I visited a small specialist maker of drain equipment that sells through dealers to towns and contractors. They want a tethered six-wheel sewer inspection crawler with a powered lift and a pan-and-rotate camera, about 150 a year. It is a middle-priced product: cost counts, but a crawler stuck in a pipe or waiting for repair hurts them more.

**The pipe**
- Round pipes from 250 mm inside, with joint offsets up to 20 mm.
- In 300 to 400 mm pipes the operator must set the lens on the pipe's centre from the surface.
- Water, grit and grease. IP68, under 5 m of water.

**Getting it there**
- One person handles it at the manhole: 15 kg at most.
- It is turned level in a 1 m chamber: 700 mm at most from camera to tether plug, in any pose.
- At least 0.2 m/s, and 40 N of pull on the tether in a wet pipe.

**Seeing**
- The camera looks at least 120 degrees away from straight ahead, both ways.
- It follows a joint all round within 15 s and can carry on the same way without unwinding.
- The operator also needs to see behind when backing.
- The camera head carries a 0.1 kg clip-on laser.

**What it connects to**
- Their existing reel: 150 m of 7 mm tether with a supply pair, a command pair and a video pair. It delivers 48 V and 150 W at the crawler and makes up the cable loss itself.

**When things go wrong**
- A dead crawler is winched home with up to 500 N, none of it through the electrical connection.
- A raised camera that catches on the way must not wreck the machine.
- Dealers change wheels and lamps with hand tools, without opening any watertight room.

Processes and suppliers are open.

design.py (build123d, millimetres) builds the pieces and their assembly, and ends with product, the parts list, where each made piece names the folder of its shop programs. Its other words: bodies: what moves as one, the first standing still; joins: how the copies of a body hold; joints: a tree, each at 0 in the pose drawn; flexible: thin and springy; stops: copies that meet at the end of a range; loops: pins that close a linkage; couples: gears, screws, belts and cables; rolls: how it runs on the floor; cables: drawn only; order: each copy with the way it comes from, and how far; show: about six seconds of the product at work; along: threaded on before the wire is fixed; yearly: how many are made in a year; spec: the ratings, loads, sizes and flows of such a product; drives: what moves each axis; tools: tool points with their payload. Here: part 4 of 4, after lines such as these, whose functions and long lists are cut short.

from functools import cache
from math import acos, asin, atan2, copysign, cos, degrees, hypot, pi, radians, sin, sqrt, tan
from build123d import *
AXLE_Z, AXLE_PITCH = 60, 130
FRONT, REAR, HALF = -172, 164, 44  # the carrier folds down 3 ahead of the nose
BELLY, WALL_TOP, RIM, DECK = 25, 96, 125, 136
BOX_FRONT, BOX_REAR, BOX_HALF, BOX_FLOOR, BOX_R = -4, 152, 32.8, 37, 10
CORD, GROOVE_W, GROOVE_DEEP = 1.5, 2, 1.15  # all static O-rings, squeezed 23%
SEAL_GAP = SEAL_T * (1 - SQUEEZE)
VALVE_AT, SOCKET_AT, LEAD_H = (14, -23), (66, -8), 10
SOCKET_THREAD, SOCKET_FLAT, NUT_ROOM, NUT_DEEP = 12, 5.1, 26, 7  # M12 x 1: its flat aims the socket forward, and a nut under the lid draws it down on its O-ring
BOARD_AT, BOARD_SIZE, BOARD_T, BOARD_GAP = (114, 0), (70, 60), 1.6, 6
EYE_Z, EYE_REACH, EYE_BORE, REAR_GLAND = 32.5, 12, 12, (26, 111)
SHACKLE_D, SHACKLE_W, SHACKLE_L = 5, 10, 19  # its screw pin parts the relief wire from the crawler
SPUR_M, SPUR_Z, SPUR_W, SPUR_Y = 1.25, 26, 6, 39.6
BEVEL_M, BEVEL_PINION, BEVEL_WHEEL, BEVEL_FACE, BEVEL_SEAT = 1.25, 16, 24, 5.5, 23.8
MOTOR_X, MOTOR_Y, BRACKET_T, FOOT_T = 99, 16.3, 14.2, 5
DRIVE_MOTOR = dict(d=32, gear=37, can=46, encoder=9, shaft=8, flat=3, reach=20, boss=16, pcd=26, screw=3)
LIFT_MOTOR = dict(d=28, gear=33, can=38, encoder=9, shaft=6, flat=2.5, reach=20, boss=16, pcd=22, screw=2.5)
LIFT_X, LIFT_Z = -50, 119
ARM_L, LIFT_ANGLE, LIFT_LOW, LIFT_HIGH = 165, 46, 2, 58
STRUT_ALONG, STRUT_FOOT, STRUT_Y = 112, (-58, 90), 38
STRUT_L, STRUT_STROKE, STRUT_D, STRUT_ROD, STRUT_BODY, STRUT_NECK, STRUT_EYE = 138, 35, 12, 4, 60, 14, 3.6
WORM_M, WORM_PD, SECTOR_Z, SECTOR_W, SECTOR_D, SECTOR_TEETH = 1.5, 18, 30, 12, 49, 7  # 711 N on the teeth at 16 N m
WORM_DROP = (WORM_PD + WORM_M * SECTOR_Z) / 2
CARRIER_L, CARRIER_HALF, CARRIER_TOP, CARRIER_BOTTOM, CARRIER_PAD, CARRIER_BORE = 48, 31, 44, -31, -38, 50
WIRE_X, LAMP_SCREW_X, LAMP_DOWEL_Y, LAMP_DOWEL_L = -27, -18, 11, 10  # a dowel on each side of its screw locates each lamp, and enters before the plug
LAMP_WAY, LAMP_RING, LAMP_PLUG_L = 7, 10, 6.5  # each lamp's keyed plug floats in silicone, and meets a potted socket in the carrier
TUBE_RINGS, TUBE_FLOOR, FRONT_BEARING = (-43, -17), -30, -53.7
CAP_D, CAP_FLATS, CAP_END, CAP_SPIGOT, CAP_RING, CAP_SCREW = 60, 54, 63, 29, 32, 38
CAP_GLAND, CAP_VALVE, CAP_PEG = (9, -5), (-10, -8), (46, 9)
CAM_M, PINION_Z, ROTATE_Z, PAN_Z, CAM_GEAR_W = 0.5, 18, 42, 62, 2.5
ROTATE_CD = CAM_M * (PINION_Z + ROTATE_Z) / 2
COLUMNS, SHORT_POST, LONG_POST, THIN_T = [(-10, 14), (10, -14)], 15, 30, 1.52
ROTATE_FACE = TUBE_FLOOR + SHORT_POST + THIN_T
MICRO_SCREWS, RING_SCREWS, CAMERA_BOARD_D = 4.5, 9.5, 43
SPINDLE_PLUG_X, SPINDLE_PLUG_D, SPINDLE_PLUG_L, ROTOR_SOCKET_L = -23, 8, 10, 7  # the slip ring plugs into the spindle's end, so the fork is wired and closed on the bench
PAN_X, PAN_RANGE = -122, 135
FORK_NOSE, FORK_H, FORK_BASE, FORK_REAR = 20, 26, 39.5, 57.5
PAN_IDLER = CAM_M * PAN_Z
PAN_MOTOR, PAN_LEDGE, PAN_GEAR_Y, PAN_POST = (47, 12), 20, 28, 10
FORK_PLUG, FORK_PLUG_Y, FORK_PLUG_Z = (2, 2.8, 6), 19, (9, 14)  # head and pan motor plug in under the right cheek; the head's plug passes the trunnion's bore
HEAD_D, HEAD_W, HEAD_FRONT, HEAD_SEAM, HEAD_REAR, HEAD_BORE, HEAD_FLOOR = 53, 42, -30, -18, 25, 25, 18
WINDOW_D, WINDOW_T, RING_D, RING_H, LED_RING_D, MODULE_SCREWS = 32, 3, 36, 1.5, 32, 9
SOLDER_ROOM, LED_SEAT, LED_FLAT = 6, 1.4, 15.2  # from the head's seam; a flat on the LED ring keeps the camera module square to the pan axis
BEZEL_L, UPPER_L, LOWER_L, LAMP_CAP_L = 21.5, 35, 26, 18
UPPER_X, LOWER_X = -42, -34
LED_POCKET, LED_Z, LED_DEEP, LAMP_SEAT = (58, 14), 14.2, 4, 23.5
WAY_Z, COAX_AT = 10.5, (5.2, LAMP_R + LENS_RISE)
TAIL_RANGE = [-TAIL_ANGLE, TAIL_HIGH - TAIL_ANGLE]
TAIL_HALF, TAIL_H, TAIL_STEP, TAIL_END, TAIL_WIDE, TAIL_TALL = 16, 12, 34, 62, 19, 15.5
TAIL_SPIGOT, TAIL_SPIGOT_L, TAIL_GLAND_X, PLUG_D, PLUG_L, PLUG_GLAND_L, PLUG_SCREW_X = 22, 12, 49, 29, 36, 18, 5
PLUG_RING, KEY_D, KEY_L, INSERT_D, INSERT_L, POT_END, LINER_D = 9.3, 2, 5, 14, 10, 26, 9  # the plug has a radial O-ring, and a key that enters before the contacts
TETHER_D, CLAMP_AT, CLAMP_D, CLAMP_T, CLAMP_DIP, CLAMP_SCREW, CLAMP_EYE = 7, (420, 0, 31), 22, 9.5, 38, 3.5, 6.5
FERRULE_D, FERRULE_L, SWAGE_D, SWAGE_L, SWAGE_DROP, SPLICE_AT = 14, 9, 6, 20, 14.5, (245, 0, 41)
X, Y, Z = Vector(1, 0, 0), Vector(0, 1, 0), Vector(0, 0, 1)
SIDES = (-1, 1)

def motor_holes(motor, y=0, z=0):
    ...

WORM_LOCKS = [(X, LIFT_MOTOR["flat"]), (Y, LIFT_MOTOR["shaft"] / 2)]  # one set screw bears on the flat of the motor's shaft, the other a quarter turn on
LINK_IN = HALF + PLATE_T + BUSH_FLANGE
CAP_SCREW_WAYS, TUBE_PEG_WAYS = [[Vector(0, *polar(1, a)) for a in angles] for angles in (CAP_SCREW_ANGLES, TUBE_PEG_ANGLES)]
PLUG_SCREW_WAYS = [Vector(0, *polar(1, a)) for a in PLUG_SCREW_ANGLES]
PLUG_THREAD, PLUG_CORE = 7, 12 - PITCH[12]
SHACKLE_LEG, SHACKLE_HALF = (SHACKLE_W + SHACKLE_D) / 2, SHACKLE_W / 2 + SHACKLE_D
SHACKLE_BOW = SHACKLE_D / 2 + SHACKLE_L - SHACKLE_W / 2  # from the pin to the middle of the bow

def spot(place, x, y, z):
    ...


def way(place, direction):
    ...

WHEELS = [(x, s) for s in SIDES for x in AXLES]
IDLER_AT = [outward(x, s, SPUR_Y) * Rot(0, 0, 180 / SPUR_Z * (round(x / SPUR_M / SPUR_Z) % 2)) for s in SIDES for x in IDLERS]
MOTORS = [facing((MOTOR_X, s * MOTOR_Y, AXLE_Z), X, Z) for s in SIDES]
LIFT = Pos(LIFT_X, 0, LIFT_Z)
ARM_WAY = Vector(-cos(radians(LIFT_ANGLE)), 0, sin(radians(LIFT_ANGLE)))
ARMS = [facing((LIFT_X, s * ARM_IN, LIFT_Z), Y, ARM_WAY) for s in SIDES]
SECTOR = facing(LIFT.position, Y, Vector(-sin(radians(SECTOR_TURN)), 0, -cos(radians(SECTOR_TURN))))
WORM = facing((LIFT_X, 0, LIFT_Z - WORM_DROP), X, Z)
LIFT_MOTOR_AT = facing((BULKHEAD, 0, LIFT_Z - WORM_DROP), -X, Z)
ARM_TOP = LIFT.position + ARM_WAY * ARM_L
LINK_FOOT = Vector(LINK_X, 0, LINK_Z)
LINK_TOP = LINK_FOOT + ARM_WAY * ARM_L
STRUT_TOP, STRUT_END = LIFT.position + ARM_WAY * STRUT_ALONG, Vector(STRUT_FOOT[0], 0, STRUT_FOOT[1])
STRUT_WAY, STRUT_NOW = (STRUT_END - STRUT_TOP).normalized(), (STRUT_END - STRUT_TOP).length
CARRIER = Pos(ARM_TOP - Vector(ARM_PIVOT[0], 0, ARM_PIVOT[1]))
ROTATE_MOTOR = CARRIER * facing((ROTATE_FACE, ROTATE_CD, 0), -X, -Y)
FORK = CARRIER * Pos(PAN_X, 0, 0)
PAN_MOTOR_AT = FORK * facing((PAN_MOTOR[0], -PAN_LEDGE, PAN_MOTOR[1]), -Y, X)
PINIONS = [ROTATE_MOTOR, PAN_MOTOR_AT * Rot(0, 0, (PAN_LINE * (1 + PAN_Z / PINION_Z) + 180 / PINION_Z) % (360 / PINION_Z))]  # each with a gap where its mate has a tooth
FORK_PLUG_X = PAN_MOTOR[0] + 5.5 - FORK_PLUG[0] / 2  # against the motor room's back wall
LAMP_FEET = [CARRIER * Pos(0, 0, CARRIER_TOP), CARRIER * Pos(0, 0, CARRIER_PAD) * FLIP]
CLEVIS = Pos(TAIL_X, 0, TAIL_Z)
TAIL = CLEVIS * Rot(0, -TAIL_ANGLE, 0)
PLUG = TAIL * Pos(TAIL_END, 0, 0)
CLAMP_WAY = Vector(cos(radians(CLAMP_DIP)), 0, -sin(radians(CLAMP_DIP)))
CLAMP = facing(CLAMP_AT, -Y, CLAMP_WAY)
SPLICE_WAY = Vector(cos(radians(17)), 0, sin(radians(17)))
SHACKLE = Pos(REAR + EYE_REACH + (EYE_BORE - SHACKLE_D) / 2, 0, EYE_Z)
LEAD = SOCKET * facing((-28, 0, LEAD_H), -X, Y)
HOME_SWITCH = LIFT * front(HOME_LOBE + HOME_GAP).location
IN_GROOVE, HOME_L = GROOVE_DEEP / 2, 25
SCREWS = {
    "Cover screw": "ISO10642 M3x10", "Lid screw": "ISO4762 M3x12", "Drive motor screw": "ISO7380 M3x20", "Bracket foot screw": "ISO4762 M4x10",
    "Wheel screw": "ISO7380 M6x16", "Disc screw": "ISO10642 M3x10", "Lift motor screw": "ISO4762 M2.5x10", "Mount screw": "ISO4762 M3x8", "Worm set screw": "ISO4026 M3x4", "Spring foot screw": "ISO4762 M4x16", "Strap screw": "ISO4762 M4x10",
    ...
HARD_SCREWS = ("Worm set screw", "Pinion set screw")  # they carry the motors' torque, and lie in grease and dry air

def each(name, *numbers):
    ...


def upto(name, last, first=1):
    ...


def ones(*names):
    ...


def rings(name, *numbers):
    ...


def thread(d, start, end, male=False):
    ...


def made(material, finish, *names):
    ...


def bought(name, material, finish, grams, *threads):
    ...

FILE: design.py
def bearing(name, size, grams=None):
    return {f"{name} {ring}": bought(size, "bearing steel 100Cr6", "steel", grams / 2) if grams else {"bought": size} for ring in ("inner", "outer")}


def seal_ring(size):
    return {"bought": f"ORING {size}x{CORD}", "material": "rubber NBR", "finish": "black rubber"}


def post_of(length, grams):
    return bought(f"male-female hexagon standoff M3 x {length} + 6, 5.5 across flats, brass", "brass", "brass", grams, thread(3, (0, 0, -0.75), (0, 0, -6), True), thread(3, (0, 0, length), (0, 0, length - min(length - 1, 7))))


def motor_of(name, m, grams):
    return bought(name, "steel and zinc", "grey zinc steel", grams, *[thread(m["screw"], (x, y, 0), (x, y, -7)) for x, y in motor_holes(m)])


def hinge(name, on, at, axis, moves=None, **more):
    return {"name": name, "type": "hinge", "on": on, "moves": moves or name, "at": list(at), "axis": list(axis), **more}


def put(copies, out, travel, **more):
    return {"put": [copies] if isinstance(copies, str) else copies, "from": list(out), "travel": travel, **more}


def group(name, first, *steps):
    return {"group": name, "steps": [{"put": first}, *steps]}


def cable(d, finish, *points):
    return {"d": d, "finish": finish, "through": [[body, list(p), list(Vector(*w).normalized())] for body, p, w in points]}


def run(body, place, *points):
    """Points and directions of a cable, given in that place's coordinates."""
    return [(body, spot(place, *p), way(place, Vector(*w))) for p, w in points]


ALU, INOX, SILVER = "aluminium 6061-T6", "stainless steel 304", "#c9c8c2 anodised aluminium"
DRIVE_NAME = "planetary gear motor 32 mm, 24 V, 20 W, 60 rpm, 3 N m, encoder"
LIFT_NAME = "planetary gear motor 28 mm, 24 V, 50 rpm, 0.8 N m, encoder"
MICRO_NAME = "spur gear motor 12 x 10 with long D shaft, 6 V, 15 rpm, 0.1 N m, two-channel encoder"
STRUT_NAME = "gas spring 4/12 with eyes 4.1 and 6.1, stroke 35, length 138, 60 N"
RING_NAME = "capsule slip ring 12.5 mm, 12 ways, 2 A"
LEAD_NAME = "moulded cable plug M12, 8 poles, straight"
PIVOT = bought("shoulder screw 6 x 10, M5, ISO 7379, stainless A2", INOX, "stainless steel", 5.9, thread(5, (0, 0, -2.4), (0, 0, -9.5), True))
BUSH = bought("flanged plain bush 6 x 8 x 6, flange 12, plastic", "filled pa6 with solid lubricant", "dark grey plastic", 0.28)
LIP_SEAL = bought("pressure shaft seal 12 x 22 x 6 with dust lip, type BABSL, 5 bar, NBR", "rubber NBR", "black rubber", 3.8)
HANDS = ("left", "right")
STATIONS = [f"{hand} {name}" for hand in HANDS for name in ("front wheel", "middle wheel", "drive")]
IDLER_NAMES = [f"{hand} idler {k + 1}" for hand in HANDS for k in range(6)]
AXLE_COPIES = ["Axle-1", "Axle-2", "Drive axle-1", "Axle-3", "Axle-4", "Drive axle-2"]
TYRE_COPIES = ["Main tyre-1", "Middle tyre-1", "Main tyre-2", "Main tyre-3", "Middle tyre-2", "Main tyre-4"]
HUB_COPIES = [name.replace("tyre", "hub") for name in TYRE_COPIES]


def wheel_body(k):
    n = int(TYRE_COPIES[k][-1])
    outside = [] if k % 3 == 1 else each("Hub disc", n) + each("Wheel washer", n) + upto("Disc screw", 3 * n, 3 * n - 2)
    driven = each("Bevel wheel", k // 3 + 1) + each("E-clip", k // 3 + 1) if k % 3 == 2 else []
    return [AXLE_COPIES[k], HUB_COPIES[k], TYRE_COPIES[k], *outside, *driven, *[f"{name}-{k + 1}" for name in ("Chassis bearing inner", "Cover bearing inner", "Wheel screw")]]


def train(n):
    """The meshes of one side, from the rear axle forward."""
    idlers = [(IDLER_NAMES[k], f"Idler gear-{k + 1}") for k in range(6 * n, 6 * n + 6)]
    axles = [(STATIONS[k], AXLE_COPIES[k]) for k in range(3 * n, 3 * n + 3)]
    row = [axles[0], *idlers[:3], axles[1], *idlers[3:], axles[2]][::-1]
    return [{"follows": b[0], "drive": a[0], "ratio": -1, "between": [b[1], a[1]]} for a, b in zip(row, row[1:])]


def lamp_steps(n, name):
    return [
        group(f"bezel {n}", each("Lamp bezel", n), put(upto("Lamp lens", 3 * n, 3 * n - 2), -X, 25)),
        group(name.lower(), ones(name), put(f"Lamp plug-{n}", Z * (2 * n - 3), 10), put(f"Lamp board-{n}", -X, 10), put(each("Lamp board screw", 2 * n - 1, 2 * n), -X, 12), put(f"Lamp gasket-{n}", -X, 10), put(f"@bezel {n}", -X, 10), put(upto("Lamp bezel screw", 4 * n, 4 * n - 3), -X, 32),
              *[put("Lamp cap gasket-1", X, 10), put("Lamp cap-1", X, 10), put(upto("Lamp cap screw", 2), X, 26), put("Reversing camera-1", X, 18)] * (n == 1)),
    ]


def both(steps):
    """Steps for the left side and then the right: steps(side's number, outward)."""
    return [step for n, s in enumerate(SIDES, 1) for step in steps(n, s * Y)]


PINION_LOCK_WAYS = [way(place, Y) for place in PINIONS]
ORDER = [
    {"put": ["Chassis-1"]},
    *both(lambda n, out: [
        *[put(rings("Chassis bearing", k), out, 14) for k in range(3 * n - 2, 3 * n + 1)],
        put(upto("Idler pin", 6 * n, 6 * n - 5), out, 14),
        put(f"Drive axle-{n}", out, 30),
        {"put": [f"Bevel wheel-{n}"], "path": [list(out * -15), [0, 0, 100]]},
        put(f"E-clip-{n}", Z, 90),
        put(each("Axle", 2 * n - 1, 2 * n), out, 14),
        *[step for k in range(6 * n - 5, 6 * n + 1) for step in (group(f"idler {k}", each("Idler gear", k), put(f"Idler bush-{k}", out, 8)), put(f"@idler {k}", out, 35))],
    ]),
    group("drive unit", ["Motor bracket-1"], *[step for n in (1, 2) for step in (put(rings("Pinion bearing", n), X, 45), put(f"Bevel pinion-{n}", X, 45))],  # a tube through the empty motor register backs each inner ring
          *[step for n in (1, 2) for step in (put([f"Drive motor-{n}", f"Drive motor shaft-{n}"], -X, 22), put(upto("Drive motor screw", 4 * n, 4 * n - 3), X, 55))]),
    {"put": ["@drive unit"], "path": [[-4.5, 0, 0], [0, 0, 105]]},
    put(upto("Bracket foot screw", 2), Z, 110),
    group("worm", ["Worm-1"], put(rings("Thrust bearing", 2), X, 16), put(rings("Worm bearing", 1), X, 8),  # the worm stands on the anvil, and the ram bears on each inner ring
          put("Worm shim-1", -X, 12), put(rings("Thrust bearing", 1), -X, 12), put(rings("Worm tip bearing", 1), -X, 8)),
    group("worm unit", ["Worm mount-1"], put(ones("Lift motor", "Lift motor shaft"), X, 22), put(upto("Lift motor screw", 4), -X, 24),
          put("@worm", -X, 20), *[put(f"Worm set screw-{n}", way(WORM, out), 45) for n, (out, _) in enumerate(WORM_LOCKS, 1)],
          group("sector", ["Worm sector-1"], put("Lift clutch-1", Y, 26)), {"put": ["@sector"], "path": [[0, 0, 3.5], [-45, 0, 10]]}),
    group("lift gearbox", ["Lift case-1"], put("@worm unit", X, 46), put(upto("Mount screw", 2), X, 100), put("Lift shaft-1", Y, 80), put("Home switch-1", X, 95),
          *both(lambda n, out: [put(rings("Lift bearing", n), out, 30), put(f"Lift seal-{n}", out, 25), put(f"Arm key-{n}", way(SECTOR, -X), 25)]), put("Lift O-ring-1", X, 90)),
    {"put": ["@lift gearbox"], "path": [[-90, 0, 0], [0, 0, 85]]},
    put(upto("Lift case screw", 6), -X, 160),
    group("camera insert", ["LED ring-1"], put("Camera module-1", X, 14), put(upto("Module screw", 2), -X, 12)),
    group("head bezel", ["Head bezel-1"], put("Window O-ring-1", X, 14), put("Window-1", X, 14), put("Window spacer-1", X, 10), put("LED ring pad-1", X, 8)),
    group("head", ["Head-1"], put("Tilt sensor-1", -X, 38), put(upto("Tilt sensor screw", 2), -X, 42), put("@camera insert", -X, 20), put("Head O-ring-1", -X, 14), put("@head bezel", -X, 14), put(upto("Head screw", 4), -X, 20),
          put("Pan clutch-1", -Y, 9), put("Trunnion O-ring-1", -Y, 5), put("Wire trunnion O-ring-1", Y, 10)),  # the head's lead and its plug leave by the right trunnion's seat
    *[group(name, [plate], put([f"Micro motor-{n}", f"Micro motor shaft-{n}"], -out, 14), put(each("Micro motor screw", 2 * n - 1, 2 * n), out, 14), put(f"Camera pinion-{n}", out, 12), put(f"Pinion set screw-{n}", PINION_LOCK_WAYS[n - 1], 6), *more)
      for n, name, plate, out, more in ((1, "rotate unit", "Rotate plate-1", -X, [put(ones("Slip ring", "Slip ring rotor"), X, 30), put(upto("Slip ring screw", 2), X, 30), put("Rotor socket-1", -X, 14)]), (2, "pan unit", "Pan plate-1", -Y, []))],
    group("fork", ["Fork-1"], put("Pan stop-1", -X, 70), put("Vent cap-1", Z, 8), put(ones("Fork O-ring", "Fork grommet"), X, 9), put("Spindle-1", X, 6), put(upto("Spindle screw", 4), X, 55),
          put("Spindle plug-1", X, 17), put(upto("Fork socket", 2), Y, 20), put("@head", -X, 50),  # the plug's leads and their sockets go down the spindle while both its ends are open
          *both(lambda n, out: [put(f"Trunnion seal-{n}", out, 12), put(rings("Trunnion bearing", n), out, 12), put(["Geared trunnion-1", "Wire trunnion-1"][n - 1], out, 20)]), put("Trunnion set screw-1", -Z, 26),
          put("@pan unit", -Y, 42), put(upto("Pan plate screw", 2), -Y, 18), put("Pan idler-1", -Y, 6), put(upto("Fork plug", 2), Y, 14),
          *both(lambda n, out: [put([f"Cheek O-ring-{n}", f"Post O-ring-{n}"], out, 5), put(f"Cheek-{n}", out, 5), put(upto("Cheek screw", 4 * n, 4 * n - 3) + each("Waist screw", 2 * n - 1, 2 * n), out, 10),
                                put(f"Gear cover-{n}", out, 5), put(f"Gear cover screw-{n}", out, 10), put(f"Trunnion cover-{n}", out, 5)])),
    group("housing", ["Camera housing-1"], put("Housing O-ring-1", -X, 55), put("Neck O-ring-1", -X, 25), put(rings("Spindle bearing", 1), -X, 15), put("Spindle seal-1", -X, 10)),
    group("cap", ["Housing cap-1"], put("Cap O-ring-1", -X, 6), put(["Gland-3", "Camera valve-1"], X, 8)),
    *lamp_steps(1, "Upper lamp"), *lamp_steps(2, "Lower lamp"),
    group("slipping gear", ["Rotate gear-1"], put("Rotate clutch-1", X, 8)),
    group("camera", ["Carrier-1"], put("@housing", X, 65), *both(lambda n, out: [put(f"Housing set screw-{n}", out, 9), put(f"Link post-{n}", out, 16)]), put("@fork", -X, 48),  # a tube through the empty rear seat backs the front inner ring
          put(rings("Spindle bearing", 2), X, 82), put("@slipping gear", X, 76), put("Spindle circlip-1", X, 68),
          put("Lamp grommet-1", Z, 25), put("Lamp grommet-2", -Z, 19), put("Lamp socket-1", Z, 9), put("Lamp socket-2", -Z, 9),  # their leads go in first, and lie in the notches of plate and board
          put(upto("Short standoff", 2), X, 82), put("@rotate unit", X, 72), put(upto("Long standoff", 2), X, 66), put("Camera board-1", X, 30), put(each("Board screw", 5, 6), X, 33), put("@cap", X, 16),
          *[put(f"Cap set screw-{n}", w, 8) for n, w in enumerate(CAP_SCREW_WAYS, 1)],
          *[step for n, out, lamp in ((1, Z, "@upper lamp"), (2, -Z, "@lower lamp")) for step in (put([f"Lamp O-ring-{n}", *each("Lamp dowel", 2 * n - 1, 2 * n)], out, 8), put(lamp, out, 8), put(f"Lamp screw-{n}", out, 40))]),
    *both(lambda n, out: [
        group(f"arm {n}", [["Left arm-1", "Right arm-1"][n - 1]], put(f"Arm bush-{n}", -out, 8), put([f"Gas spring tube-{n}", f"Gas spring rod-{n}"], -way(ARMS[0], Y), 40), put(f"Gas spring pin-{n}", out, 14),
              put(["Left spring foot-1", "Right spring foot-1"][n - 1], -Z, 14), put(f"Spring foot pin-{n}", out, 14)),
        put(f"@arm {n}", out, 45), put(f"Arm set screw-{n}", -ARM_WAY, 11), {"put": [f"Spring foot screw-{n}"], "path": [[0, 0, 17], list(out * 30)]}]),
    {"put": ["@camera"], "path": [[0, 0, 12], [-150, 0, 0]]},
    *both(lambda n, out: [
        put(f"Arm pivot screw-{n}", out, 30),
        group(f"cover {n}", [["Left cover-1", "Right cover-1"][n - 1]], *[step for k in range(3 * n - 2, 3 * n + 1) for step in (put(f"Axle seal-{k}", -out, 16), put(rings("Cover bearing", k), -out, 10))]),
        put(f"Cover O-ring-{n}", out, 32), put(f"@cover {n}", out, 32), put(upto("Cover screw", 12 * n, 12 * n - 11), out, 35),
        put(f"Link bracket-{n}", out, 32), put(each("Link bracket washer", 2 * n - 1, 2 * n), out, 30), put(each("Link bracket screw", 2 * n - 1, 2 * n), out, 35),
        group(f"link {n}", each("Link", n), put(each("Link bush", 2 * n - 1, 2 * n), -out, 8)), put(f"@link {n}", out, 30), put(each("Link pivot screw", 2 * n - 1, 2 * n), out, 40)]),
    put("Eye bolt-1", X, 12), put("Shackle-1", X, 14), put("Shackle pin-1", Z, 22), put(ones("Tail clevis", "Gland"), X, 12), put(upto("Clevis screw", 2), X, 40),
    group("tail", ["Tail block-1"], put("Gland-2", Y, 8), put("Tail socket insert-1", way(TAIL, X), 12), put("Plug key-1", way(TAIL, -Z), 10), *both(lambda n, out: [put(f"Tail O-ring-{n}", out, 6)])),
    put("@tail", way(TAIL, X), 40), *both(lambda n, out: [put(f"Tail pivot screw-{n}", out, 24)]),
    group("lid", ["Lid-1"], put("Socket O-ring-1", Z, 6), put(ones("Body valve", "Deck socket"), Z, 15), put("Socket nut-1", -Z, 14),
          put(["Converter-1", "Lid O-ring-1", *upto("Board standoff", 4), *upto("Thermal pad", 2)], -Z, 10), put(upto("Converter screw", 2), -Z, 18), put("Main board-1", -Z, 10), put(upto("Board screw", 4), -Z, 10)),
    put("@lid", Z, 16), put(upto("Lid screw", 8), Z, 20), put("Carrying strap-1", Z, 10), put(upto("Strap washer", 2), Z, 12), put(upto("Strap screw", 2), Z, 20), put(ones("Lead plug nut", "Lead plug body"), -X, 10),
    *[step for k, (x, s) in enumerate(WHEELS) for n in [int(TYRE_COPIES[k][-1])] for step in (
        group(f"wheel {k + 1}", [HUB_COPIES[k]], put(TYRE_COPIES[k], s * Y, 36)), put(f"@wheel {k + 1}", s * Y, 24), *[put(f"Wheel washer-{n}", s * Y, 28)] * bool(x), put(f"Wheel screw-{k + 1}", s * Y, 42),
        *[put(f"Hub disc-{n}", s * Y, 6), put(upto("Disc screw", 3 * n, 3 * n - 2), s * Y, 12)] * bool(x))],
    group("plug", ["Plug shell-1"], put("Plug O-ring-1", -way(TAIL, X), 12), put("Plug insert-1", -way(TAIL, X), 24), {"put": ["Plug potting-1"], "in_place": "poured"}, put("Tether gland-1", way(TAIL, X), 8)),
    put("@plug", way(TAIL, X), 14), *[put(f"Plug set screw-{n}", way(TAIL, w), 7) for n, w in enumerate(PLUG_SCREW_WAYS, 1)],
    group("clamp", ["Tether clamp-1"], put("Clamp liner-1", CLAMP_WAY, 24), put("Clamp shoe-1", CLAMP_WAY, 24)), put("@clamp", CLAMP_WAY, 30), put(upto("Clamp screw", 2), -Y, 16),  # it is threaded onto the tether before the plug is made up
    put("Tether ferrule-1", -CLAMP_WAY, 12), put("Wire sleeve-1", CLAMP_WAY, 25), put("Wire ferrule-1", SPLICE_WAY, 12),
]

PAIR = (("red rubber", 0.6), ("black rubber", -0.6))
# Rails: 48 V 3.5 A from the surface unit, which fuses it, makes up the drop in 150 m of 2 x 1 mm2 and has the stop button that cuts it, by the tether, the tail jumper and the converter; 24 V 6.25 A from the converter to main board J1 (fuse F1, 7 A);
#   3.3 V 0.5 A from main board U1 for its logic and the encoders; 24 V 0.5 A by the self-resetting fuse F2 (0.75 A) to the home switch, and by J6 and the head lead to the camera board; 5 V 1 A from camera board U1 for its logic, micro motors, cameras and LED ring. With every motor at its limit, 24 V gives 5.6 A.
# Drive motors (1.4 A, limit 2.1 A) and their encoders: bridges U4 and U5, cooled by the lid, 3 A plugs J3 and J4. Lift motor (0.35 A, limit 0.85 A, enough to slip its clutch) and its encoder: bridge U6, plug J5; its home switch: J7. Commands (RS-485, U3) and video (switch U8, balanced driver U9): J2, with surge diodes D2 and D3. Tilt: U7. Air pressure: U10.
# Rotate motor and its encoder: camera board U4 bridge A, J2. Pan motor and its encoder: bridge B, J3, through the slip ring, the spindle's plug and a plug in the fork, as are the camera module with its focus, the LED ring and the head's tilt sensor (I2C), which gives the rotate axis its zero. Air pressure: U5.
# Lamps (in series on 24 V, 0.22 A): switch Q1, plugs J4 and J5; the reversing camera and its LEDs: J4. No axis has a brake.
BOARD_BACK = ROTATE_FACE + LONG_POST + BOARD_T


def lamp_lead(y, height):
    """From a lamp's socket through the notches of plate and board to a plug on the cap's side."""
    return [((WIRE_X, y, -LAMP_PLUG_L), -Z), ((WIRE_X, y, 22 - height), -Z), ((WIRE_X + 5, y, 17.5 - height), X), ((0, y, 18 - height), X), ((BOARD_BACK - 2, y, 20.2 - height), X), ((BOARD_BACK + 3, y, 20 - height), X),
            ((BOARD_BACK + 9, y, 16.5 - height), -Z), ((BOARD_BACK + 5, y, 13 - height), -X), ((BOARD_BACK, y, 13 - height), -X)]


def fork_lead(n, k):
    """From the spindle's plug down its bore and past the pan motor to socket n."""
    z, socket = 2 * n - 1, FORK_PLUG_Y - FORK_PLUG[2]
    return [((SPINDLE_PLUG_X - SPINDLE_PLUG_L - PAN_X, k, z), -X), ((FORK_REAR - 3, k, z), -X), ((PAN_MOTOR[0] + 1.5 + k, 2.5, 3.2 + 1.2 * n), (-0.2, 0.8, 0.5)), ((PAN_MOTOR[0] + 2 + k, 8, 5.5 + 2.5 * n), (0.2, 0.6, 0.8)), ((FORK_PLUG_X, socket, FORK_PLUG_Z[n] + k), Y)]


def relief_wire(s, *points):
    splice = Vector(SPLICE_AT) + Y * s * 1.1
    bight = run("frame", SHACKLE, ((SHACKLE_BOW + SHACKLE_W / 2 - 1.2, 0, 0), s * Y), ((SHACKLE_BOW + SHACKLE_W / 2 + 5, 5.5 * s, 0), X))
    return cable(2, "#4a4640 steel", *bight, ("frame", splice, SPLICE_WAY), ("frame", splice + SPLICE_WAY * SWAGE_L / 2, SPLICE_WAY), *points,
                 *run("frame", CLAMP, ((0, -s * CLAMP_EYE, -CLAMP_T), Z), ((0, -s * CLAMP_EYE, CLAMP_T - 1), Z)))


CABLES = [
    cable(TETHER_D, "#3a3833 rubber", *run("tail", PLUG, ((TAIL_SPIGOT_L + INSERT_L, 0, 0), X), ((PLUG_L + PLUG_GLAND_L + 2, 0, 0), X)), ("frame", (340, 0, 90), (1, 0, -0.7)), *run("frame", CLAMP, ((-22, 0, 0), X), ((-13, 0, 0), X), ((0, 0, 0), X), ((13, 0, 0), X)),
          ("frame", (475, -12, 5), (1, -0.55, -0.1)), ("frame", (570, -105, 3.6), (1, -1, 0)), ("frame", (620, -160, 3.6), (1, -1.1, 0))),  # tether: the clamp grips it, and bears on a ferrule that is swaged onto it
    relief_wire(-1, ("frame", (305, -1, 52), X), ("frame", (375, 10, 45), (1, 0.15, -0.1)), *run("frame", CLAMP, ((-9, CLAMP_EYE, -CLAMP_T - 6), X))),  # relief wires: one length, looped through the shackle, with a swaged stop in each eye of the clamp
    relief_wire(1, ("frame", (330, 2, 58), X), *run("frame", CLAMP, ((-SWAGE_L / 2, -SWAGE_DROP, 0), X), ((SWAGE_L / 2, -SWAGE_DROP, 0), X), ((19, -12, -9), -Z), ((9, -CLAMP_EYE, -CLAMP_T - 8), -X))),
    cable(5, "black rubber", *run("tail", TAIL, ((TAIL_END + 1, 0, 0), -X), ((TAIL_GLAND_X, 14, 0), Y), ((TAIL_GLAND_X, TAIL_WIDE + 14, 0), Y)), ("frame", (206, 52, 104), (-1, 0, 0.15)), ("frame", (REAR + 14, *REAR_GLAND), -X), ("frame", (BOX_REAR - 7, *REAR_GLAND), -X)),  # tail jumper
    cable(2.5, "red rubber", ("frame", (BOX_REAR - 7, *REAR_GLAND), -X), ("frame", (110, 27, 98), -X), ("frame", (60, 22, 104), (-1, 0, 0.3)), ("frame", (52, 22, RIM - 9), Z)),  # 48 V to the converter
    cable(2.5, "red rubber", ("frame", (55, 8, RIM - 9), -Z), ("frame", (72, 8, 102), X), ("frame", (86, 8, RIM - BOARD_GAP - BOARD_T), Z)),  # 24 V to the main board
    cable(2, "blue rubber", ("frame", (BOX_REAR - 7, *REAR_GLAND), -X), ("frame", (135, 18, 103), (0, -1, 0)), ("frame", (142, 6, RIM - BOARD_GAP - BOARD_T), Z)),  # commands and video
    *[cable(3, "grey rubber", ("frame", (3, s * (MOTOR_Y + 3), AXLE_Z + 2.5), Z), ("frame", (3, s * 21, 76), Z), ("frame", (20, s * 25, 86), X), ("frame", (92, s * 25, 90), X), ("frame", (108, s * 25, RIM - BOARD_GAP - BOARD_T), Z)) for s in SIDES],  # drive motors
    cable(3, "grey rubber", ("frame", (57, 0, LIFT_Z - WORM_DROP), X), ("frame", (105, -12, 92), (1, -0.5, 0)), ("frame", (124, -25, RIM - BOARD_GAP - BOARD_T), Z)),  # lift motor
    cable(2.5, "grey rubber", *run("frame", HOME_SWITCH, ((0, 0, HOME_L), Z)), ("frame", (BOX_FRONT + 2, 0, LIFT_Z), X), ("frame", (30, -10, 108), X), ("frame", (126, -15, 100), X), ("frame", (141.5, -15.5, RIM - BOARD_GAP - BOARD_T), Z)),  # home switch
    cable(3, "black rubber", ("frame", (*SOCKET_AT, RIM + 2), -Z), ("frame", (SOCKET_AT[0], SOCKET_AT[1], 114), -Z), ("frame", (76, -8, 103), X), ("frame", (86, -8, RIM - BOARD_GAP - BOARD_T), Z)),  # deck socket
    cable(5, "black rubber", *run("frame", LEAD, ((0, 0, 54), Z)), ("frame", (-39, -14, 172), Z), *run("carrier", CARRIER, ((90, -17, 8), (0.1, 0, 1)), ((96, 0, 26), (0.2, 1, 0)), ((94, 15, 8), (-0.4, 0, -1)), ((CAP_END + 14, *CAP_GLAND), -X), ((BOARD_BACK, *CAP_GLAND), -X))),  # head lead
    *[cable(1.1, colour, *run("carrier", CARRIER, ((ROTATE_FACE + 26, ROTATE_CD, copysign(4, z)), Y), ((BOARD_BACK - 2, 20.2, z), X), ((BOARD_BACK + 3, 20, z), X), ((BOARD_BACK + 9, 17, z + 2), -Y), ((BOARD_BACK + 5, 14, z + 4), -X), ((BOARD_BACK, 14, z + 4), -X)))
      for colour, z in PAIR],  # rotate motor, with its encoder's four cores beside the pair
    cable(2.5, "grey rubber", *run("carrier", CARRIER, ((ROTATE_FACE + 19, 0, 0), X), ((BOARD_BACK + 6, 0, 0), X), ((BOARD_BACK + 14, -6.5, -1), -Y), ((BOARD_BACK + 6, -13, -2), -X), ((BOARD_BACK, -13, -2), -X))),  # slip ring, fixed side
    *[cable(1.1, colour, *run("carrier", place, ((x + LED_DEEP, 2.5 * y, WAY_Z), X), ((WIRE_X, y, LAMP_PLUG_L), -Z))) for place, x in zip(LAMP_FEET, (UPPER_X, LOWER_X)) for colour, y in PAIR],  # lamps, to their plugs
    *[cable(1.1, colour, *run("carrier", place, *lamp_lead(y, height))) for place, height in zip(LAMP_FEET, (CARRIER_TOP, -CARRIER_PAD)) for colour, y in PAIR],  # lamps, from their sockets

    cable(1.1, "blue rubber", *run("carrier", LAMP_FEET[0], ((UPPER_X + UPPER_L + SEAL_GAP + 3, *COAX_AT), -X), ((UPPER_X + LED_DEEP + 3, *COAX_AT), -X), ((UPPER_X + LED_DEEP + 1.2, 2.6, 13), (0, -1, -1)), ((UPPER_X + LED_DEEP + 5, 0, WAY_Z + 1.2), X),
                                   ((WIRE_X + 1, 0, LAMP_PLUG_L), -Z))),  # reversing camera, to the upper lamp's plug
    cable(1.1, "blue rubber", *run("carrier", LAMP_FEET[0], *lamp_lead(1.8, CARRIER_TOP))),  # reversing camera, from its socket
    *[cable(1, colour, *run("fork", FORK, *fork_lead(n, k))) for n in (0, 1) for colour, k in PAIR],
    *[cable(1, colour, *run("fork", FORK, ((FORK_PLUG_X, FORK_PLUG_Y + FORK_PLUG[2], FORK_PLUG_Z[1] + k), Y), ((PAN_MOTOR[0] + 1.2, 28.5, FORK_PLUG_Z[1] + k), -X), ((PAN_MOTOR[0] - 2, 24, FORK_PLUG_Z[1] + k), -Y), ((PAN_MOTOR[0], 7, PAN_MOTOR[1] + copysign(4, k)), -Y)))
      for colour, k in PAIR],  # pan motor, with its encoder's four cores beside the pair
    *[cable(1, colour, *run("fork", FORK, ((FORK_PLUG_X, FORK_PLUG_Y + FORK_PLUG[2], FORK_PLUG_Z[0] + z), Y), ((PAN_MOTOR[0], 29.4, FORK_PLUG_Z[0] + z), -X), ((PAN_IDLER, 29.4, 8 + z), -X), ((PAN_IDLER / 2, 29.6, z), -X), ((4, 30.2, z), -X), ((0, 26, z), -Y)),
            *run("head", FORK, ((0, 14, z), -Y), ((4, 8, z), (1, -1, 0)), ((8, 3, z), -Y), ((HEAD_SEAM + LED_SEAT + 14, -2, z), -X))) for colour, z in PAIR],  # camera module and LED ring: their supply pair, with the video and I2C cores beside it
    cable(1.5, "grey rubber", *run("head", FORK, ((HEAD_SEAM + LED_SEAT + 14, -6, 0), X), ((HEAD_FLOOR - BOARD_T - 3, -2, 0), X))),  # tilt sensor
]

product = {
    "name": "Sewer inspection crawler",
    "yearly": 150,
    "pieces": {
        **made(ALU, "#a9a8a2 anodised aluminium", "Chassis", "Lid", "Lift case", "Motor bracket", "Worm mount", "Main hub", "Middle hub", "Hub disc", "Left arm", "Right arm", "Left spring foot", "Right spring foot", "Lower lamp", "Left cover", "Right cover"),
        **made(ALU, SILVER, "Carrier", "Camera housing", "Housing cap", "Fork", "Cheek", "Gear cover", "Trunnion cover", "Head", "Head bezel", "Upper lamp", "Tail clevis", "Tail block"),
        **made(ALU, "black anodised aluminium", "Window spacer"),
        **made(ALU, "#8f9094 anodised aluminium", "Lamp bezel", "Lamp cap"),
        **made(INOX, "stainless steel", "Link", "Link bracket", "Rotate plate", "Pan plate", "Clamp shoe"),
        **made("stainless steel 303", "stainless steel", "Link post", "Plug shell", "Tether clamp"),
        **made("stainless steel 420", "stainless steel", "Axle", "Drive axle", "Lift shaft", "Spindle", "Geared trunnion", "Wire trunnion"),
        **made("alloy steel 42CrMo4", "blackened steel", "Idler gear", "Worm"),
        **made("phosphor bronze", "bronze", "Worm sector", "Pan idler"),
        **made("brass C360", "brass", "Rotate gear", "Camera pinion"),
        **made("rubber NR", "black rubber", "Main tyre", "Middle tyre"),
        **made("rubber NBR", "black rubber", "Lamp gasket", "Lamp cap gasket"),
        **made("foam", "black rubber", "LED ring pad"),
        **made("FR4", "green", "Main board", "Camera board"),
        **made("FR4", "white", "Lamp board", "LED ring"),
        **{name: {"bought": size, "material": "stainless steel A2", "finish": "stainless steel"} for name, size in SCREWS.items() if name not in HARD_SCREWS},
        **{name: {"bought": SCREWS[name], "material": "hardened alloy steel, class 45H", "finish": "blackened steel"} for name in HARD_SCREWS},
        **bearing("Chassis bearing", "BEARING 6801"), **bearing("Cover bearing", "BEARING 6901"), **bearing("Lift bearing", "BEARING 6801"), **bearing("Spindle bearing", "BEARING 6801"), **bearing("Worm tip bearing", "BEARING 686"),
        **bearing("Worm bearing", "ball bearing 6700, 10 x 15 x 4", 1.9), **bearing("Trunnion bearing", "flanged ball bearing MF128, 8 x 12 x 2.5", 0.9),
        **bearing("Pinion bearing", "BEARING 6801"), **bearing("Thrust bearing", "thrust ball bearing F10-18M, 10 x 18 x 5.5, C0 3.5 kN", 5.4),
        "Cover O-ring": bought("O-ring 205 x 1.5, NBR", "rubber NBR", "black rubber", 1.4), "Lid O-ring": bought("O-ring 138 x 1.5, NBR", "rubber NBR", "black rubber", 1),
        "Lift O-ring": bought("O-ring 60 x 1.5, NBR", "rubber NBR", "black rubber", 0.4), "Cheek O-ring": bought("O-ring 63 x 1.5, NBR, 50 Shore A", "rubber NBR", "black rubber", 0.45),
        "Neck O-ring": seal_ring(46), "Post O-ring": seal_ring(5), "Window O-ring": seal_ring(28), "Housing O-ring": seal_ring(47), "Cap O-ring": seal_ring(41), "Fork O-ring": seal_ring(13), "Wire trunnion O-ring": seal_ring(7.5), "Head O-ring": seal_ring(35), "Trunnion O-ring": seal_ring(7.5), "Lamp O-ring": seal_ring(8.5), "Plug O-ring": seal_ring(21.5), "Tail O-ring": seal_ring(15), "Socket O-ring": seal_ring(SOCKET_THREAD),
        "Axle seal": LIP_SEAL, "Lift seal": LIP_SEAL, "Spindle seal": bought("pressure shaft seal 15 x 26 x 6 with dust lip, type BABSL, 5 bar, NBR", "rubber NBR", "black rubber", 5),
        "Trunnion seal": bought("pressure shaft seal 8 x 12 x 3 with dust lip, 2 bar, NBR", "rubber NBR", "black rubber", 0.25),
        "Lift clutch": bought("tolerance ring 14 x 16 x 22, stainless, slips at 16 N m", "stainless spring steel 301", "stainless steel", 3.2),
        "Rotate clutch": bought("tolerance ring 12 x 14 x 6, stainless, slips at 0.45 N m", "stainless spring steel 301", "stainless steel", 0.3), "Pan clutch": bought("tolerance ring 6 x 8 x 4, stainless, slips at 0.6 N m", "stainless spring steel 301", "stainless steel", 0.15),
        "Spindle circlip": {**bought("shaft circlip DIN 471 12 x 1, groove 11.5 x 1.1", "spring steel", "blackened spring steel", 0.5), "flexible": True},
        "Home switch": bought("inductive proximity switch 4 x 25, smooth barrel, 1.5 mm, 24 V, NPN", "stainless steel and plastic", "stainless steel", 3), "Tilt sensor": bought("three-axis tilt sensor module 12 x 16, I2C, 5 V", "FR4 and plastic", "green", 1),
        "Vent cap": bought("knurled screw plug M5 with O-ring, black", "aluminium", "black anodised aluminium", 1.4, thread(5, (0, 0, 0), (0, 0, -5), True)),
        "Drive motor": motor_of(DRIVE_NAME, DRIVE_MOTOR, 370), "Drive motor shaft": bought(DRIVE_NAME, "steel C45", "steel", 10),
        "Lift motor": motor_of(LIFT_NAME, LIFT_MOTOR, 180), "Lift motor shaft": bought(LIFT_NAME, "steel C45", "steel", 5),
        "Micro motor": bought(MICRO_NAME, "steel", "zinc steel", 10, *[thread(1.6, (0, s * MICRO_SCREWS, 0), (0, s * MICRO_SCREWS, -1.5)) for s in SIDES]), "Micro motor shaft": bought(MICRO_NAME, "steel", "steel", 0.75),
        "Bevel pinion": bought("stock bevel gear, module 1.25, 16 teeth, D bore 8, hub 12, tips ground to 20, hardened", "case-hardened steel", "blackened steel", 13),
        "Bevel wheel": bought("stock bevel gear, module 1.25, 24 teeth, hexagon bore 10, hardened", "case-hardened steel", "blackened steel", 22),  # their supplier finishes bores, hubs and the pinion's tips
        "E-clip": {"bought": "DIN6799 7"}, "Wheel washer": {"bought": "ISO7089 M6", "finish": "stainless steel"}, "Link bracket washer": {"bought": "ISO7089 M5", "finish": "stainless steel"},
        "Carrying strap": bought("carrying strap, cut to drawing from two-ply polyester belting with polyurethane faces, 2.5 thick", "polyester and polyurethane", "red rubber", 15),
        "Strap washer": bought("large washer 4.3 x 12 x 1, ISO 7093, stainless A2", INOX, "stainless steel", 0.78),
        "Idler bush": bought("sintered bronze bush 6 x 10 x 6", "sintered bronze SINT-A50, oil-soaked", "bronze, brass-coloured", 2),
        "Idler pin": bought("hardened dowel pin 6 m6 x 14, steel, ISO 8734", "hardened steel, 60 HRC", "ground steel", 3.1),
        **{name: {"bought": f"ISO2338 {size}", "material": "stainless steel A2", "finish": "stainless steel"} for name, size in (("Gas spring pin", "4x12"), ("Pan stop", "4x12"), ("Spring foot pin", "6x12"), ("Lamp dowel", "3x10"), ("Plug key", "2x5"))},
        "Worm shim": bought("shim ring 10 x 16 x 0.5, steel, DIN 988", "spring steel", "bright steel", 0.48), "Arm key": bought("square-ended parallel key DIN6885 B 4 x 4 x 12, stainless A4", "stainless steel 316", "stainless steel", 1.5),
        "Arm bush": BUSH, "Link bush": BUSH, "Arm pivot screw": PIVOT, "Link pivot screw": PIVOT, "Tail pivot screw": PIVOT,
        "Gas spring tube": bought(STRUT_NAME, "stainless steel 304", "black paint", 28), "Gas spring rod": bought(STRUT_NAME, "stainless steel 304", "blackened steel", 11),
        "Board standoff": post_of(BOARD_GAP, 1.4), "Short standoff": post_of(SHORT_POST, 3.3), "Long standoff": post_of(LONG_POST, 6.6),
        "Gland": bought("cable gland M8 x 1 with O-ring, IP68, nickel-plated brass", "brass", "nickel", 8, thread(8, (0, 0, 0), (0, 0, -5.5), True)),
        "Body valve": bought("fill and relief valve M8 x 1 with O-ring and cap", INOX, "stainless steel", 10, thread(8, (0, 0, 0), (0, 0, -9), True)),
        "Camera valve": bought("fill valve M8 x 1 with O-ring and cap", INOX, "stainless steel", 9, thread(8, (0, 0, 0), (0, 0, -5.5), True)),
        "Deck socket": bought("angled bulkhead socket M12 with a flat, 8 poles, IP68", "brass and polyurethane", "black plastic", 30, thread(SOCKET_THREAD, (0, 0, 0), (0, 0, -12), True), thread(12, (-27, 0, LEAD_H), (-36, 0, LEAD_H), True)),
        "Socket nut": bought("thin panel nut M12x1, hexagon 17, 4 thick, brass", "brass", "nickel", 4.95, thread(SOCKET_THREAD, (0, 0, 0), (0, 0, 4))),
        "Thermal pad": bought("self-adhesive thermal gap pad 14 x 9 x 1.5, 3 W/m K", "silicone", "grey rubber", 0.55),
        "Shackle": bought("D-shackle 5 mm, stainless A4, 2 kN working load", "stainless steel 316", "stainless steel", 12, thread(5, (0, 0, -SHACKLE_W / 2), (0, 0, -SHACKLE_HALF))),
        "Shackle pin": bought("screw pin M5 for a 5 mm shackle, stainless A4", "stainless steel 316", "stainless steel", 4.3, thread(5, (0, 0, 1 - SHACKLE_W / 2), (0, 0, -SHACKLE_HALF), True)),
        "Lead plug nut": bought(LEAD_NAME, "brass", "#6b6254 nickel", 12, thread(12, (0, 0, 0), (0, 0, 8))), "Lead plug body": bought(LEAD_NAME, "polyurethane", "black plastic", 8),
        "Eye bolt": bought("small eye bolt M6 x 9, stainless A4", "stainless steel 316", "stainless steel", 14, thread(6, (0, 0, 0), (0, 0, -9), True)),
        "Converter": bought("DC-DC converter module, eighth brick with base plate, 48 V to 24 V, 150 W", "aluminium and epoxy", "black plastic", 42),
        "Slip ring": bought(RING_NAME, "plastic and gold contacts", "black plastic", 7), "Slip ring rotor": bought(RING_NAME, "plastic and gold contacts", "black plastic", 2),
        "Rotor socket": bought("connector insert 7 mm, 12 contacts, 2 A, keyed, sockets", "PBT-GF30", "black plastic", 0.7), "Spindle plug": bought("potted connector insert 8 mm, 12 contacts, 2 A, keyed, pins, with leads", "PBT-GF30", "black plastic", 0.7),
        "Fork socket": bought("nano connector 2.8 x 2, 6 contacts, 1 A, keyed, sockets", "PBT-GF30", "black plastic", 0.07), "Fork plug": bought("nano connector 2.8 x 2, 6 contacts, 1 A, keyed, pins", "PBT-GF30", "black plastic", 0.06),
        "Camera module": bought("colour camera module 22 mm with f/2.5 lens, 75 degrees, motor focus from 10 mm by I2C, 5 V 1 W", "aluminium and glass", "black plastic", 14, *[thread(2, (0, s * MODULE_SCREWS, 0), (0, s * MODULE_SCREWS, -5)) for s in SIDES]),
        "Reversing camera": bought("sealed camera capsule 14 mm with six white LEDs, 5 V 1 W", "stainless steel and glass", "black plastic", 6),
        "Window": bought("sapphire window 32 x 3", "glass", "clear", 9.6), "Lamp lens": bought("LED collimator lens 19 mm, 30 degrees", "acrylic", "clear", 3),
        "Fork grommet": bought("sleeve grommet 7 x 10 x 5, NBR", "rubber NBR", "black rubber", 0.2), "Lamp grommet": bought("sleeve grommet 5 x 7 x 9, NBR", "rubber NBR", "black rubber", 0.2), "Clamp liner": bought("sleeve grommet 7 x 9 x 22, NBR", "rubber NBR", "black rubber", 0.7),
        "Lamp socket": bought("potted connector insert 7 mm, 5 contacts, keyed, sockets, with leads", "PBT-GF30", "black plastic", 0.6), "Lamp plug": bought("connector insert 7 mm, 5 contacts, keyed, shrouded pins", "PBT-GF30", "black plastic", 0.5),
        "Tether gland": bought("compression cable gland M12 x 1 with O-ring, cable 5 to 8 mm, IP68, stainless", INOX, "stainless steel", 14, thread(12, (0, 0, 0), (0, 0, 1.5 - PLUG_THREAD), True)), "Plug potting": bought("epoxy potting resin", "epoxy resin", "black plastic", 0.8),
        "Tether ferrule": bought("swage ferrule 7 x 14 x 9, brass", "brass", "#6b5a3a brass", 8), "Wire sleeve": bought("swage sleeve 6 x 20 for 2 mm wire rope", INOX, "blackened steel", 3.9), "Wire ferrule": bought("oval swage ferrule for 2 mm wire rope", INOX, "stainless steel", 1.1),
        "Tail socket insert": bought("connector insert 14 mm, 6 contacts, keyed, shrouded pins", "PBT-GF30", "black plastic", 2.5), "Plug insert": bought("connector insert 14 mm, 6 contacts, keyed, touch-safe sockets", "PBT-GF30", "black plastic", 3),
    },
    "bodies": {
        "frame": ["Chassis-1"],
        **{name: wheel_body(k) for k, name in enumerate(STATIONS)},
        **{name: [f"Idler gear-{k}", f"Idler bush-{k}"] for k, name in enumerate(IDLER_NAMES, 1)},
        **{f"{hand} motor": [f"{name}-{n}" for name in ("Drive motor shaft", "Bevel pinion", "Pinion bearing inner")] for n, hand in enumerate(HANDS, 1)},
        "worm": ones("Worm", "Worm shim", "Lift motor shaft", "Worm tip bearing inner", "Worm bearing inner") + upto("Worm set screw", 2) + upto("Thrust bearing inner", 2),
        "arms": ones("Lift shaft", "Worm sector", "Lift clutch", "Left arm", "Right arm") + [c for name in ("Arm key", "Arm set screw", "Arm bush", "Gas spring pin", "Lift bearing inner") for c in upto(name, 2)],
        **{f"{hand} link": [f"Link-{n}", *each("Link bush", 2 * n - 1, 2 * n)] for n, hand in enumerate(HANDS, 1)},
        **{f"{hand} spring {end}": [f"Gas spring {end}-{n}"] for n, hand in enumerate(HANDS, 1) for end in ("tube", "rod")},
        "carrier": ones("Carrier", "Camera housing", "Neck O-ring", "Housing O-ring", "Housing cap", "Cap O-ring", "Camera valve", "Spindle seal", "Rotate plate", "Camera board", "Slip ring", "Micro motor", "Upper lamp", "Lower lamp", "Lamp cap", "Lamp cap gasket", "Reversing camera")
        + [c for name in ("Housing set screw", "Spindle bearing outer", "Short standoff", "Long standoff", "Slip ring screw", "Micro motor screw", "Lamp O-ring", "Lamp grommet", "Lamp socket", "Lamp plug", "Lamp screw", "Lamp board", "Lamp gasket", "Lamp bezel", "Lamp cap screw", "Link post", "Arm pivot screw") for c in upto(name, 2)]
        + upto("Cap set screw", 3) + upto("Lamp dowel", 4) + upto("Lamp board screw", 4) + upto("Lamp bezel screw", 8) + upto("Lamp lens", 6) + each("Board screw", 5, 6) + each("Link pivot screw", 2, 4) + ["Gland-3"],
        "fork": ones("Fork", "Fork O-ring", "Fork grommet", "Pan stop", "Vent cap", "Spindle", "Rotate gear", "Rotate clutch", "Spindle circlip", "Slip ring rotor", "Rotor socket", "Spindle plug", "Pan plate") + upto("Spindle screw", 4) + upto("Waist screw", 4) + upto("Cheek screw", 8) + ["Micro motor-2"] + each("Micro motor screw", 3, 4)
        + [c for name in ("Spindle bearing inner", "Pan plate screw", "Trunnion bearing outer", "Trunnion seal", "Fork socket", "Fork plug", "Cheek", "Cheek O-ring", "Post O-ring", "Gear cover", "Gear cover screw", "Trunnion cover") for c in upto(name, 2)],
        "head": ones("Head", "Head bezel", "Head O-ring", "Window", "Window O-ring", "Window spacer", "LED ring pad", "LED ring", "Camera module", "Tilt sensor", "Geared trunnion", "Pan clutch", "Trunnion O-ring", "Wire trunnion", "Wire trunnion O-ring", "Trunnion set screw")
        + upto("Head screw", 4) + [c for name in ("Module screw", "Tilt sensor screw", "Trunnion bearing inner") for c in upto(name, 2)],
        **{name: [f"{piece}-{n}" for piece in ("Micro motor shaft", "Camera pinion", "Pinion set screw")] for n, name in enumerate(("rotate motor", "pan motor"), 1)},
        "pan idler": ["Pan idler-1"],
        "tail": ones("Tail block", "Tail socket insert", "Plug insert", "Plug O-ring", "Plug key", "Plug shell", "Plug potting", "Tether gland") + upto("Tail pivot screw", 2) + upto("Tail O-ring", 2) + upto("Plug set screw", 6) + ["Gland-2"],
    },
    "joins": [
        # The bearings' inner rings are a light push fit on axles and shafts, which slide out of them for service; seals and bushes come oversize and are drawn at the size of their seats
        *[join for k in range(6) for join in (
            [f"Chassis bearing outer-{k + 1}", "Chassis-1", "press"], [f"Chassis bearing inner-{k + 1}", AXLE_COPIES[k], "press"], [f"Cover bearing inner-{k + 1}", AXLE_COPIES[k], "press"], [TYRE_COPIES[k], HUB_COPIES[k], "glue"],
            *[[f"{name}-{k + 1}", ["Left cover-1", "Right cover-1"][k // 3], "press"] for name in ("Cover bearing outer", "Axle seal")])],
        *[join for k in range(1, 13) for join in ([f"Idler pin-{k}", "Chassis-1", "press"], [f"Idler bush-{k}", f"Idler gear-{k}", "press"])],
        *[join for n, arm, pin in ((1, "Left arm-1", "Geared trunnion-1"), (2, "Right arm-1", "Wire trunnion-1")) for join in (
            [f"Lift bearing outer-{n}", "Lift case-1", "press"], [f"Lift bearing inner-{n}", "Lift shaft-1", "press"], [f"Lift seal-{n}", "Lift case-1", "press"], [f"Arm bush-{n}", arm, "press"], [f"Gas spring pin-{n}", arm, "press"],
            [f"Spindle bearing outer-{n}", "Camera housing-1", "press"], [f"Spindle bearing inner-{n}", "Spindle-1", "press"], [f"Trunnion bearing outer-{n}", "Fork-1", "press"], [f"Trunnion bearing inner-{n}", pin, "glue"],  # a removable retaining compound
            [f"Trunnion cover-{n}", f"Cheek-{n}", "glue"], [f"E-clip-{n}", f"Drive axle-{n}", "snap"], [f"Trunnion seal-{n}", "Fork-1", "press"], [f"Fork socket-{n}", "Fork-1", "glue"],
            [f"Thermal pad-{n}", "Lid-1", "glue"], [f"Spring foot pin-{n}", arm.replace("arm", "spring foot"), "press"], [f"Arm key-{n}", "Lift shaft-1", "glue"],  # retaining compound keeps the keys in their open keyways
            [f"Pinion bearing outer-{n}", "Motor bracket-1", "press"], [f"Pinion bearing inner-{n}", f"Bevel pinion-{n}", "press"], [f"Bevel pinion-{n}", f"Drive motor shaft-{n}", "glue"],  # the flat drives, retaining compound takes up its play
            [f"Lamp grommet-{n}", "Carrier-1", "press"], [f"Lamp socket-{n}", "Carrier-1", "glue"], [f"Lamp plug-{n}", ["Upper lamp-1", "Lower lamp-1"][n - 1], "glue"])],
        *[join for k in range(4) for join in ([f"Link bush-{k + 1}", f"Link-{k // 2 + 1}", "press"], [f"Lamp dowel-{k + 1}", "Carrier-1", "press"])],
        *[[f"Lamp lens-{k + 1}", f"Lamp bezel-{k // 3 + 1}", "glue"] for k in range(6)],
        ["Worm tip bearing inner-1", "Worm-1", "press"], ["Worm bearing inner-1", "Worm-1", "press"],
        ["Spindle seal-1", "Camera housing-1", "press"], ["Pan stop-1", "Fork-1", "press"], ["Reversing camera-1", "Lamp cap-1", "glue"], ["Home switch-1", "Worm mount-1", "glue"],
        ["Rotate clutch-1", "Rotate gear-1", "press"], ["Rotate clutch-1", "Spindle-1", "press"], ["Spindle circlip-1", "Spindle-1", "snap"], ["Pan clutch-1", "Head-1", "press"], ["Pan clutch-1", "Geared trunnion-1", "press"],
        ["Lift clutch-1", "Worm sector-1", "press"], ["Lift clutch-1", "Lift shaft-1", "press"],
        ["Spindle plug-1", "Spindle-1", "glue"], ["Rotor socket-1", "Slip ring rotor-1", "glue"],  # the plug floats in silicone, and its flat turns the rotor
        ["Tail socket insert-1", "Tail block-1", "glue"], ["Plug insert-1", "Plug shell-1", "glue"],  # each is bonded in line with the key or its slot
        ["Plug key-1", "Tail block-1", "press"], ["Plug potting-1", "Plug shell-1", "glue"], ["Clamp liner-1", "Tether clamp-1", "glue"],
    ],
    "joints": [
        *[hinge(name, "frame", (x, s * SPUR_Y, AXLE_Z), Y) for name, (x, s) in zip(STATIONS, WHEELS)],
        *[hinge(name, "frame", place.position, Y) for name, place in zip(IDLER_NAMES, IDLER_AT)],
        *[hinge(f"{hand} motor", "frame", place.position, X) for hand, place in zip(HANDS, MOTORS)],
        hinge("lift", "frame", LIFT.position, Y, "arms", range=[LIFT_LOW - LIFT_ANGLE, LIFT_HIGH - LIFT_ANGLE]),
        hinge("worm", "frame", LIFT_MOTOR_AT.position, X),
        hinge("carrier", "arms", ARM_TOP, Y),
        *[joint for hand, s in zip(HANDS, SIDES) for joint in (
            hinge(f"{hand} link", "frame", LINK_FOOT + Y * s * LINK_IN, Y), hinge(f"{hand} spring tube", "arms", STRUT_TOP + Y * s * STRUT_Y, Y),
            {"name": f"{hand} spring rod", "type": "slide", "on": f"{hand} spring tube", "moves": f"{hand} spring rod", "at": list(STRUT_END + Y * s * STRUT_Y), "axis": list(STRUT_WAY), "range": [STRUT_L - STRUT_STROKE - STRUT_NOW, STRUT_L - STRUT_NOW]})],
        hinge("rotate", "carrier", spot(CARRIER, FRONT_BEARING, 0, 0), X, "fork"),
        hinge("rotate motor", "carrier", ROTATE_MOTOR.position, X),
        hinge("pan", "fork", FORK.position, Y, "head", range=[-PAN_RANGE, PAN_RANGE]),
        hinge("pan idler", "fork", spot(FORK, PAN_IDLER, -PAN_GEAR_Y, 0), Y),
        hinge("pan motor", "fork", PAN_MOTOR_AT.position, Y),
        hinge("tail", "frame", CLEVIS.position, -Y, range=TAIL_RANGE, holds_by=["Tail O-ring-1", "Tail clevis-1"]),
    ],
    "stops": [
        *[{"joint": "tail", "at": at, "between": ["Tail block-1", "Tail clevis-1"]} for at in TAIL_RANGE],
        *[{"joint": "lift", "at": at - LIFT_ANGLE, "between": ["Worm sector-1", roof]} for at, roof in ((LIFT_LOW, "Worm mount-1"), (LIFT_HIGH, "Lift case-1"))],
        *[{"joint": "lift", "at": LIFT_LOW - LIFT_ANGLE, "between": [f"Link post-{n}", arm]} for n, arm in enumerate(("Left arm-1", "Right arm-1"), 1)],
    ],
    "loops": [loop for hand, s in zip(HANDS, SIDES) for loop in (
        {"between": [f"{hand} link", "carrier"], "at": list(LINK_TOP + Y * s * LINK_IN), "axis": list(Y)}, {"between": [f"{hand} spring rod", "frame"], "at": list(STRUT_END + Y * s * STRUT_Y), "axis": list(Y)})],
    "couples": [
        *train(0), *train(1),
        *[{"follows": f"{hand} motor", "drive": f"{hand} drive", "ratio": s * BEVEL_WHEEL / BEVEL_PINION, "between": [f"Bevel pinion-{n}", f"Bevel wheel-{n}"]} for n, (hand, s) in enumerate(zip(HANDS, SIDES), 1)],
        {"follows": "worm", "drive": "lift", "ratio": SECTOR_Z, "between": ["Worm-1", "Worm sector-1"]},
        {"follows": "rotate motor", "drive": "rotate", "ratio": -ROTATE_Z / PINION_Z, "between": ["Camera pinion-1", "Rotate gear-1"]},
        {"follows": "pan idler", "drive": "pan", "ratio": -1, "between": ["Pan idler-1", "Geared trunnion-1"]},
        {"follows": "pan motor", "drive": "pan idler", "ratio": -PAN_Z / PINION_Z, "between": ["Camera pinion-2", "Pan idler-1"]},
    ],
    "drives": [
        *[{"joint": f"{hand} drive", "by": [f"Drive motor-{n}", f"Drive motor shaft-{n}"], "rated": 4, "peak": 6, "speed": 240} for n, hand in enumerate(HANDS, 1)],
        {"joint": "lift", "by": ones("Lift motor", "Lift motor shaft"), "rated": 8, "peak": 16, "speed": 10},
        {"joint": "rotate", "by": ones("Micro motor", "Micro motor shaft"), "rated": 0.21, "peak": 0.45, "speed": 32},
        {"joint": "pan", "by": ["Micro motor-2", "Micro motor shaft-2"], "rated": 0.27, "peak": 0.6, "speed": 22},
    ],
    "tools": [{"on": "Head bezel-1", "at": list(spot(FORK, HEAD_FRONT, 0, 0)), "payload_kg": 0.1}],  # a clip-on laser ring
    "rolls": {"along": [-1, 0, 0], "wheels": [[name, copy] for name, copy in zip(STATIONS, TYRE_COPIES) if copy.startswith("Main")]},
    "cables": CABLES,
    "order": ORDER,
    "show": [
        {"move": {"lift": LIFT_LOW - LIFT_ANGLE}, "seconds": 1.2}, {"light": True, "seconds": 0.3}, {"move": {"roll": 250}, "seconds": 1.5, "steady": True}, {"move": {"lift": LIFT_HIGH - LIFT_ANGLE}, "seconds": 1.4},
        {"move": {"pan": 90}, "seconds": 0.8}, {"move": {"rotate": 360}, "seconds": 2, "steady": True}, {"move": {"pan": 0, "lift": 0}, "seconds": 0.8},
    ],
    "spec": {"grams": 12000, "volts": 48, "watts": 150, "ip": 68},
}
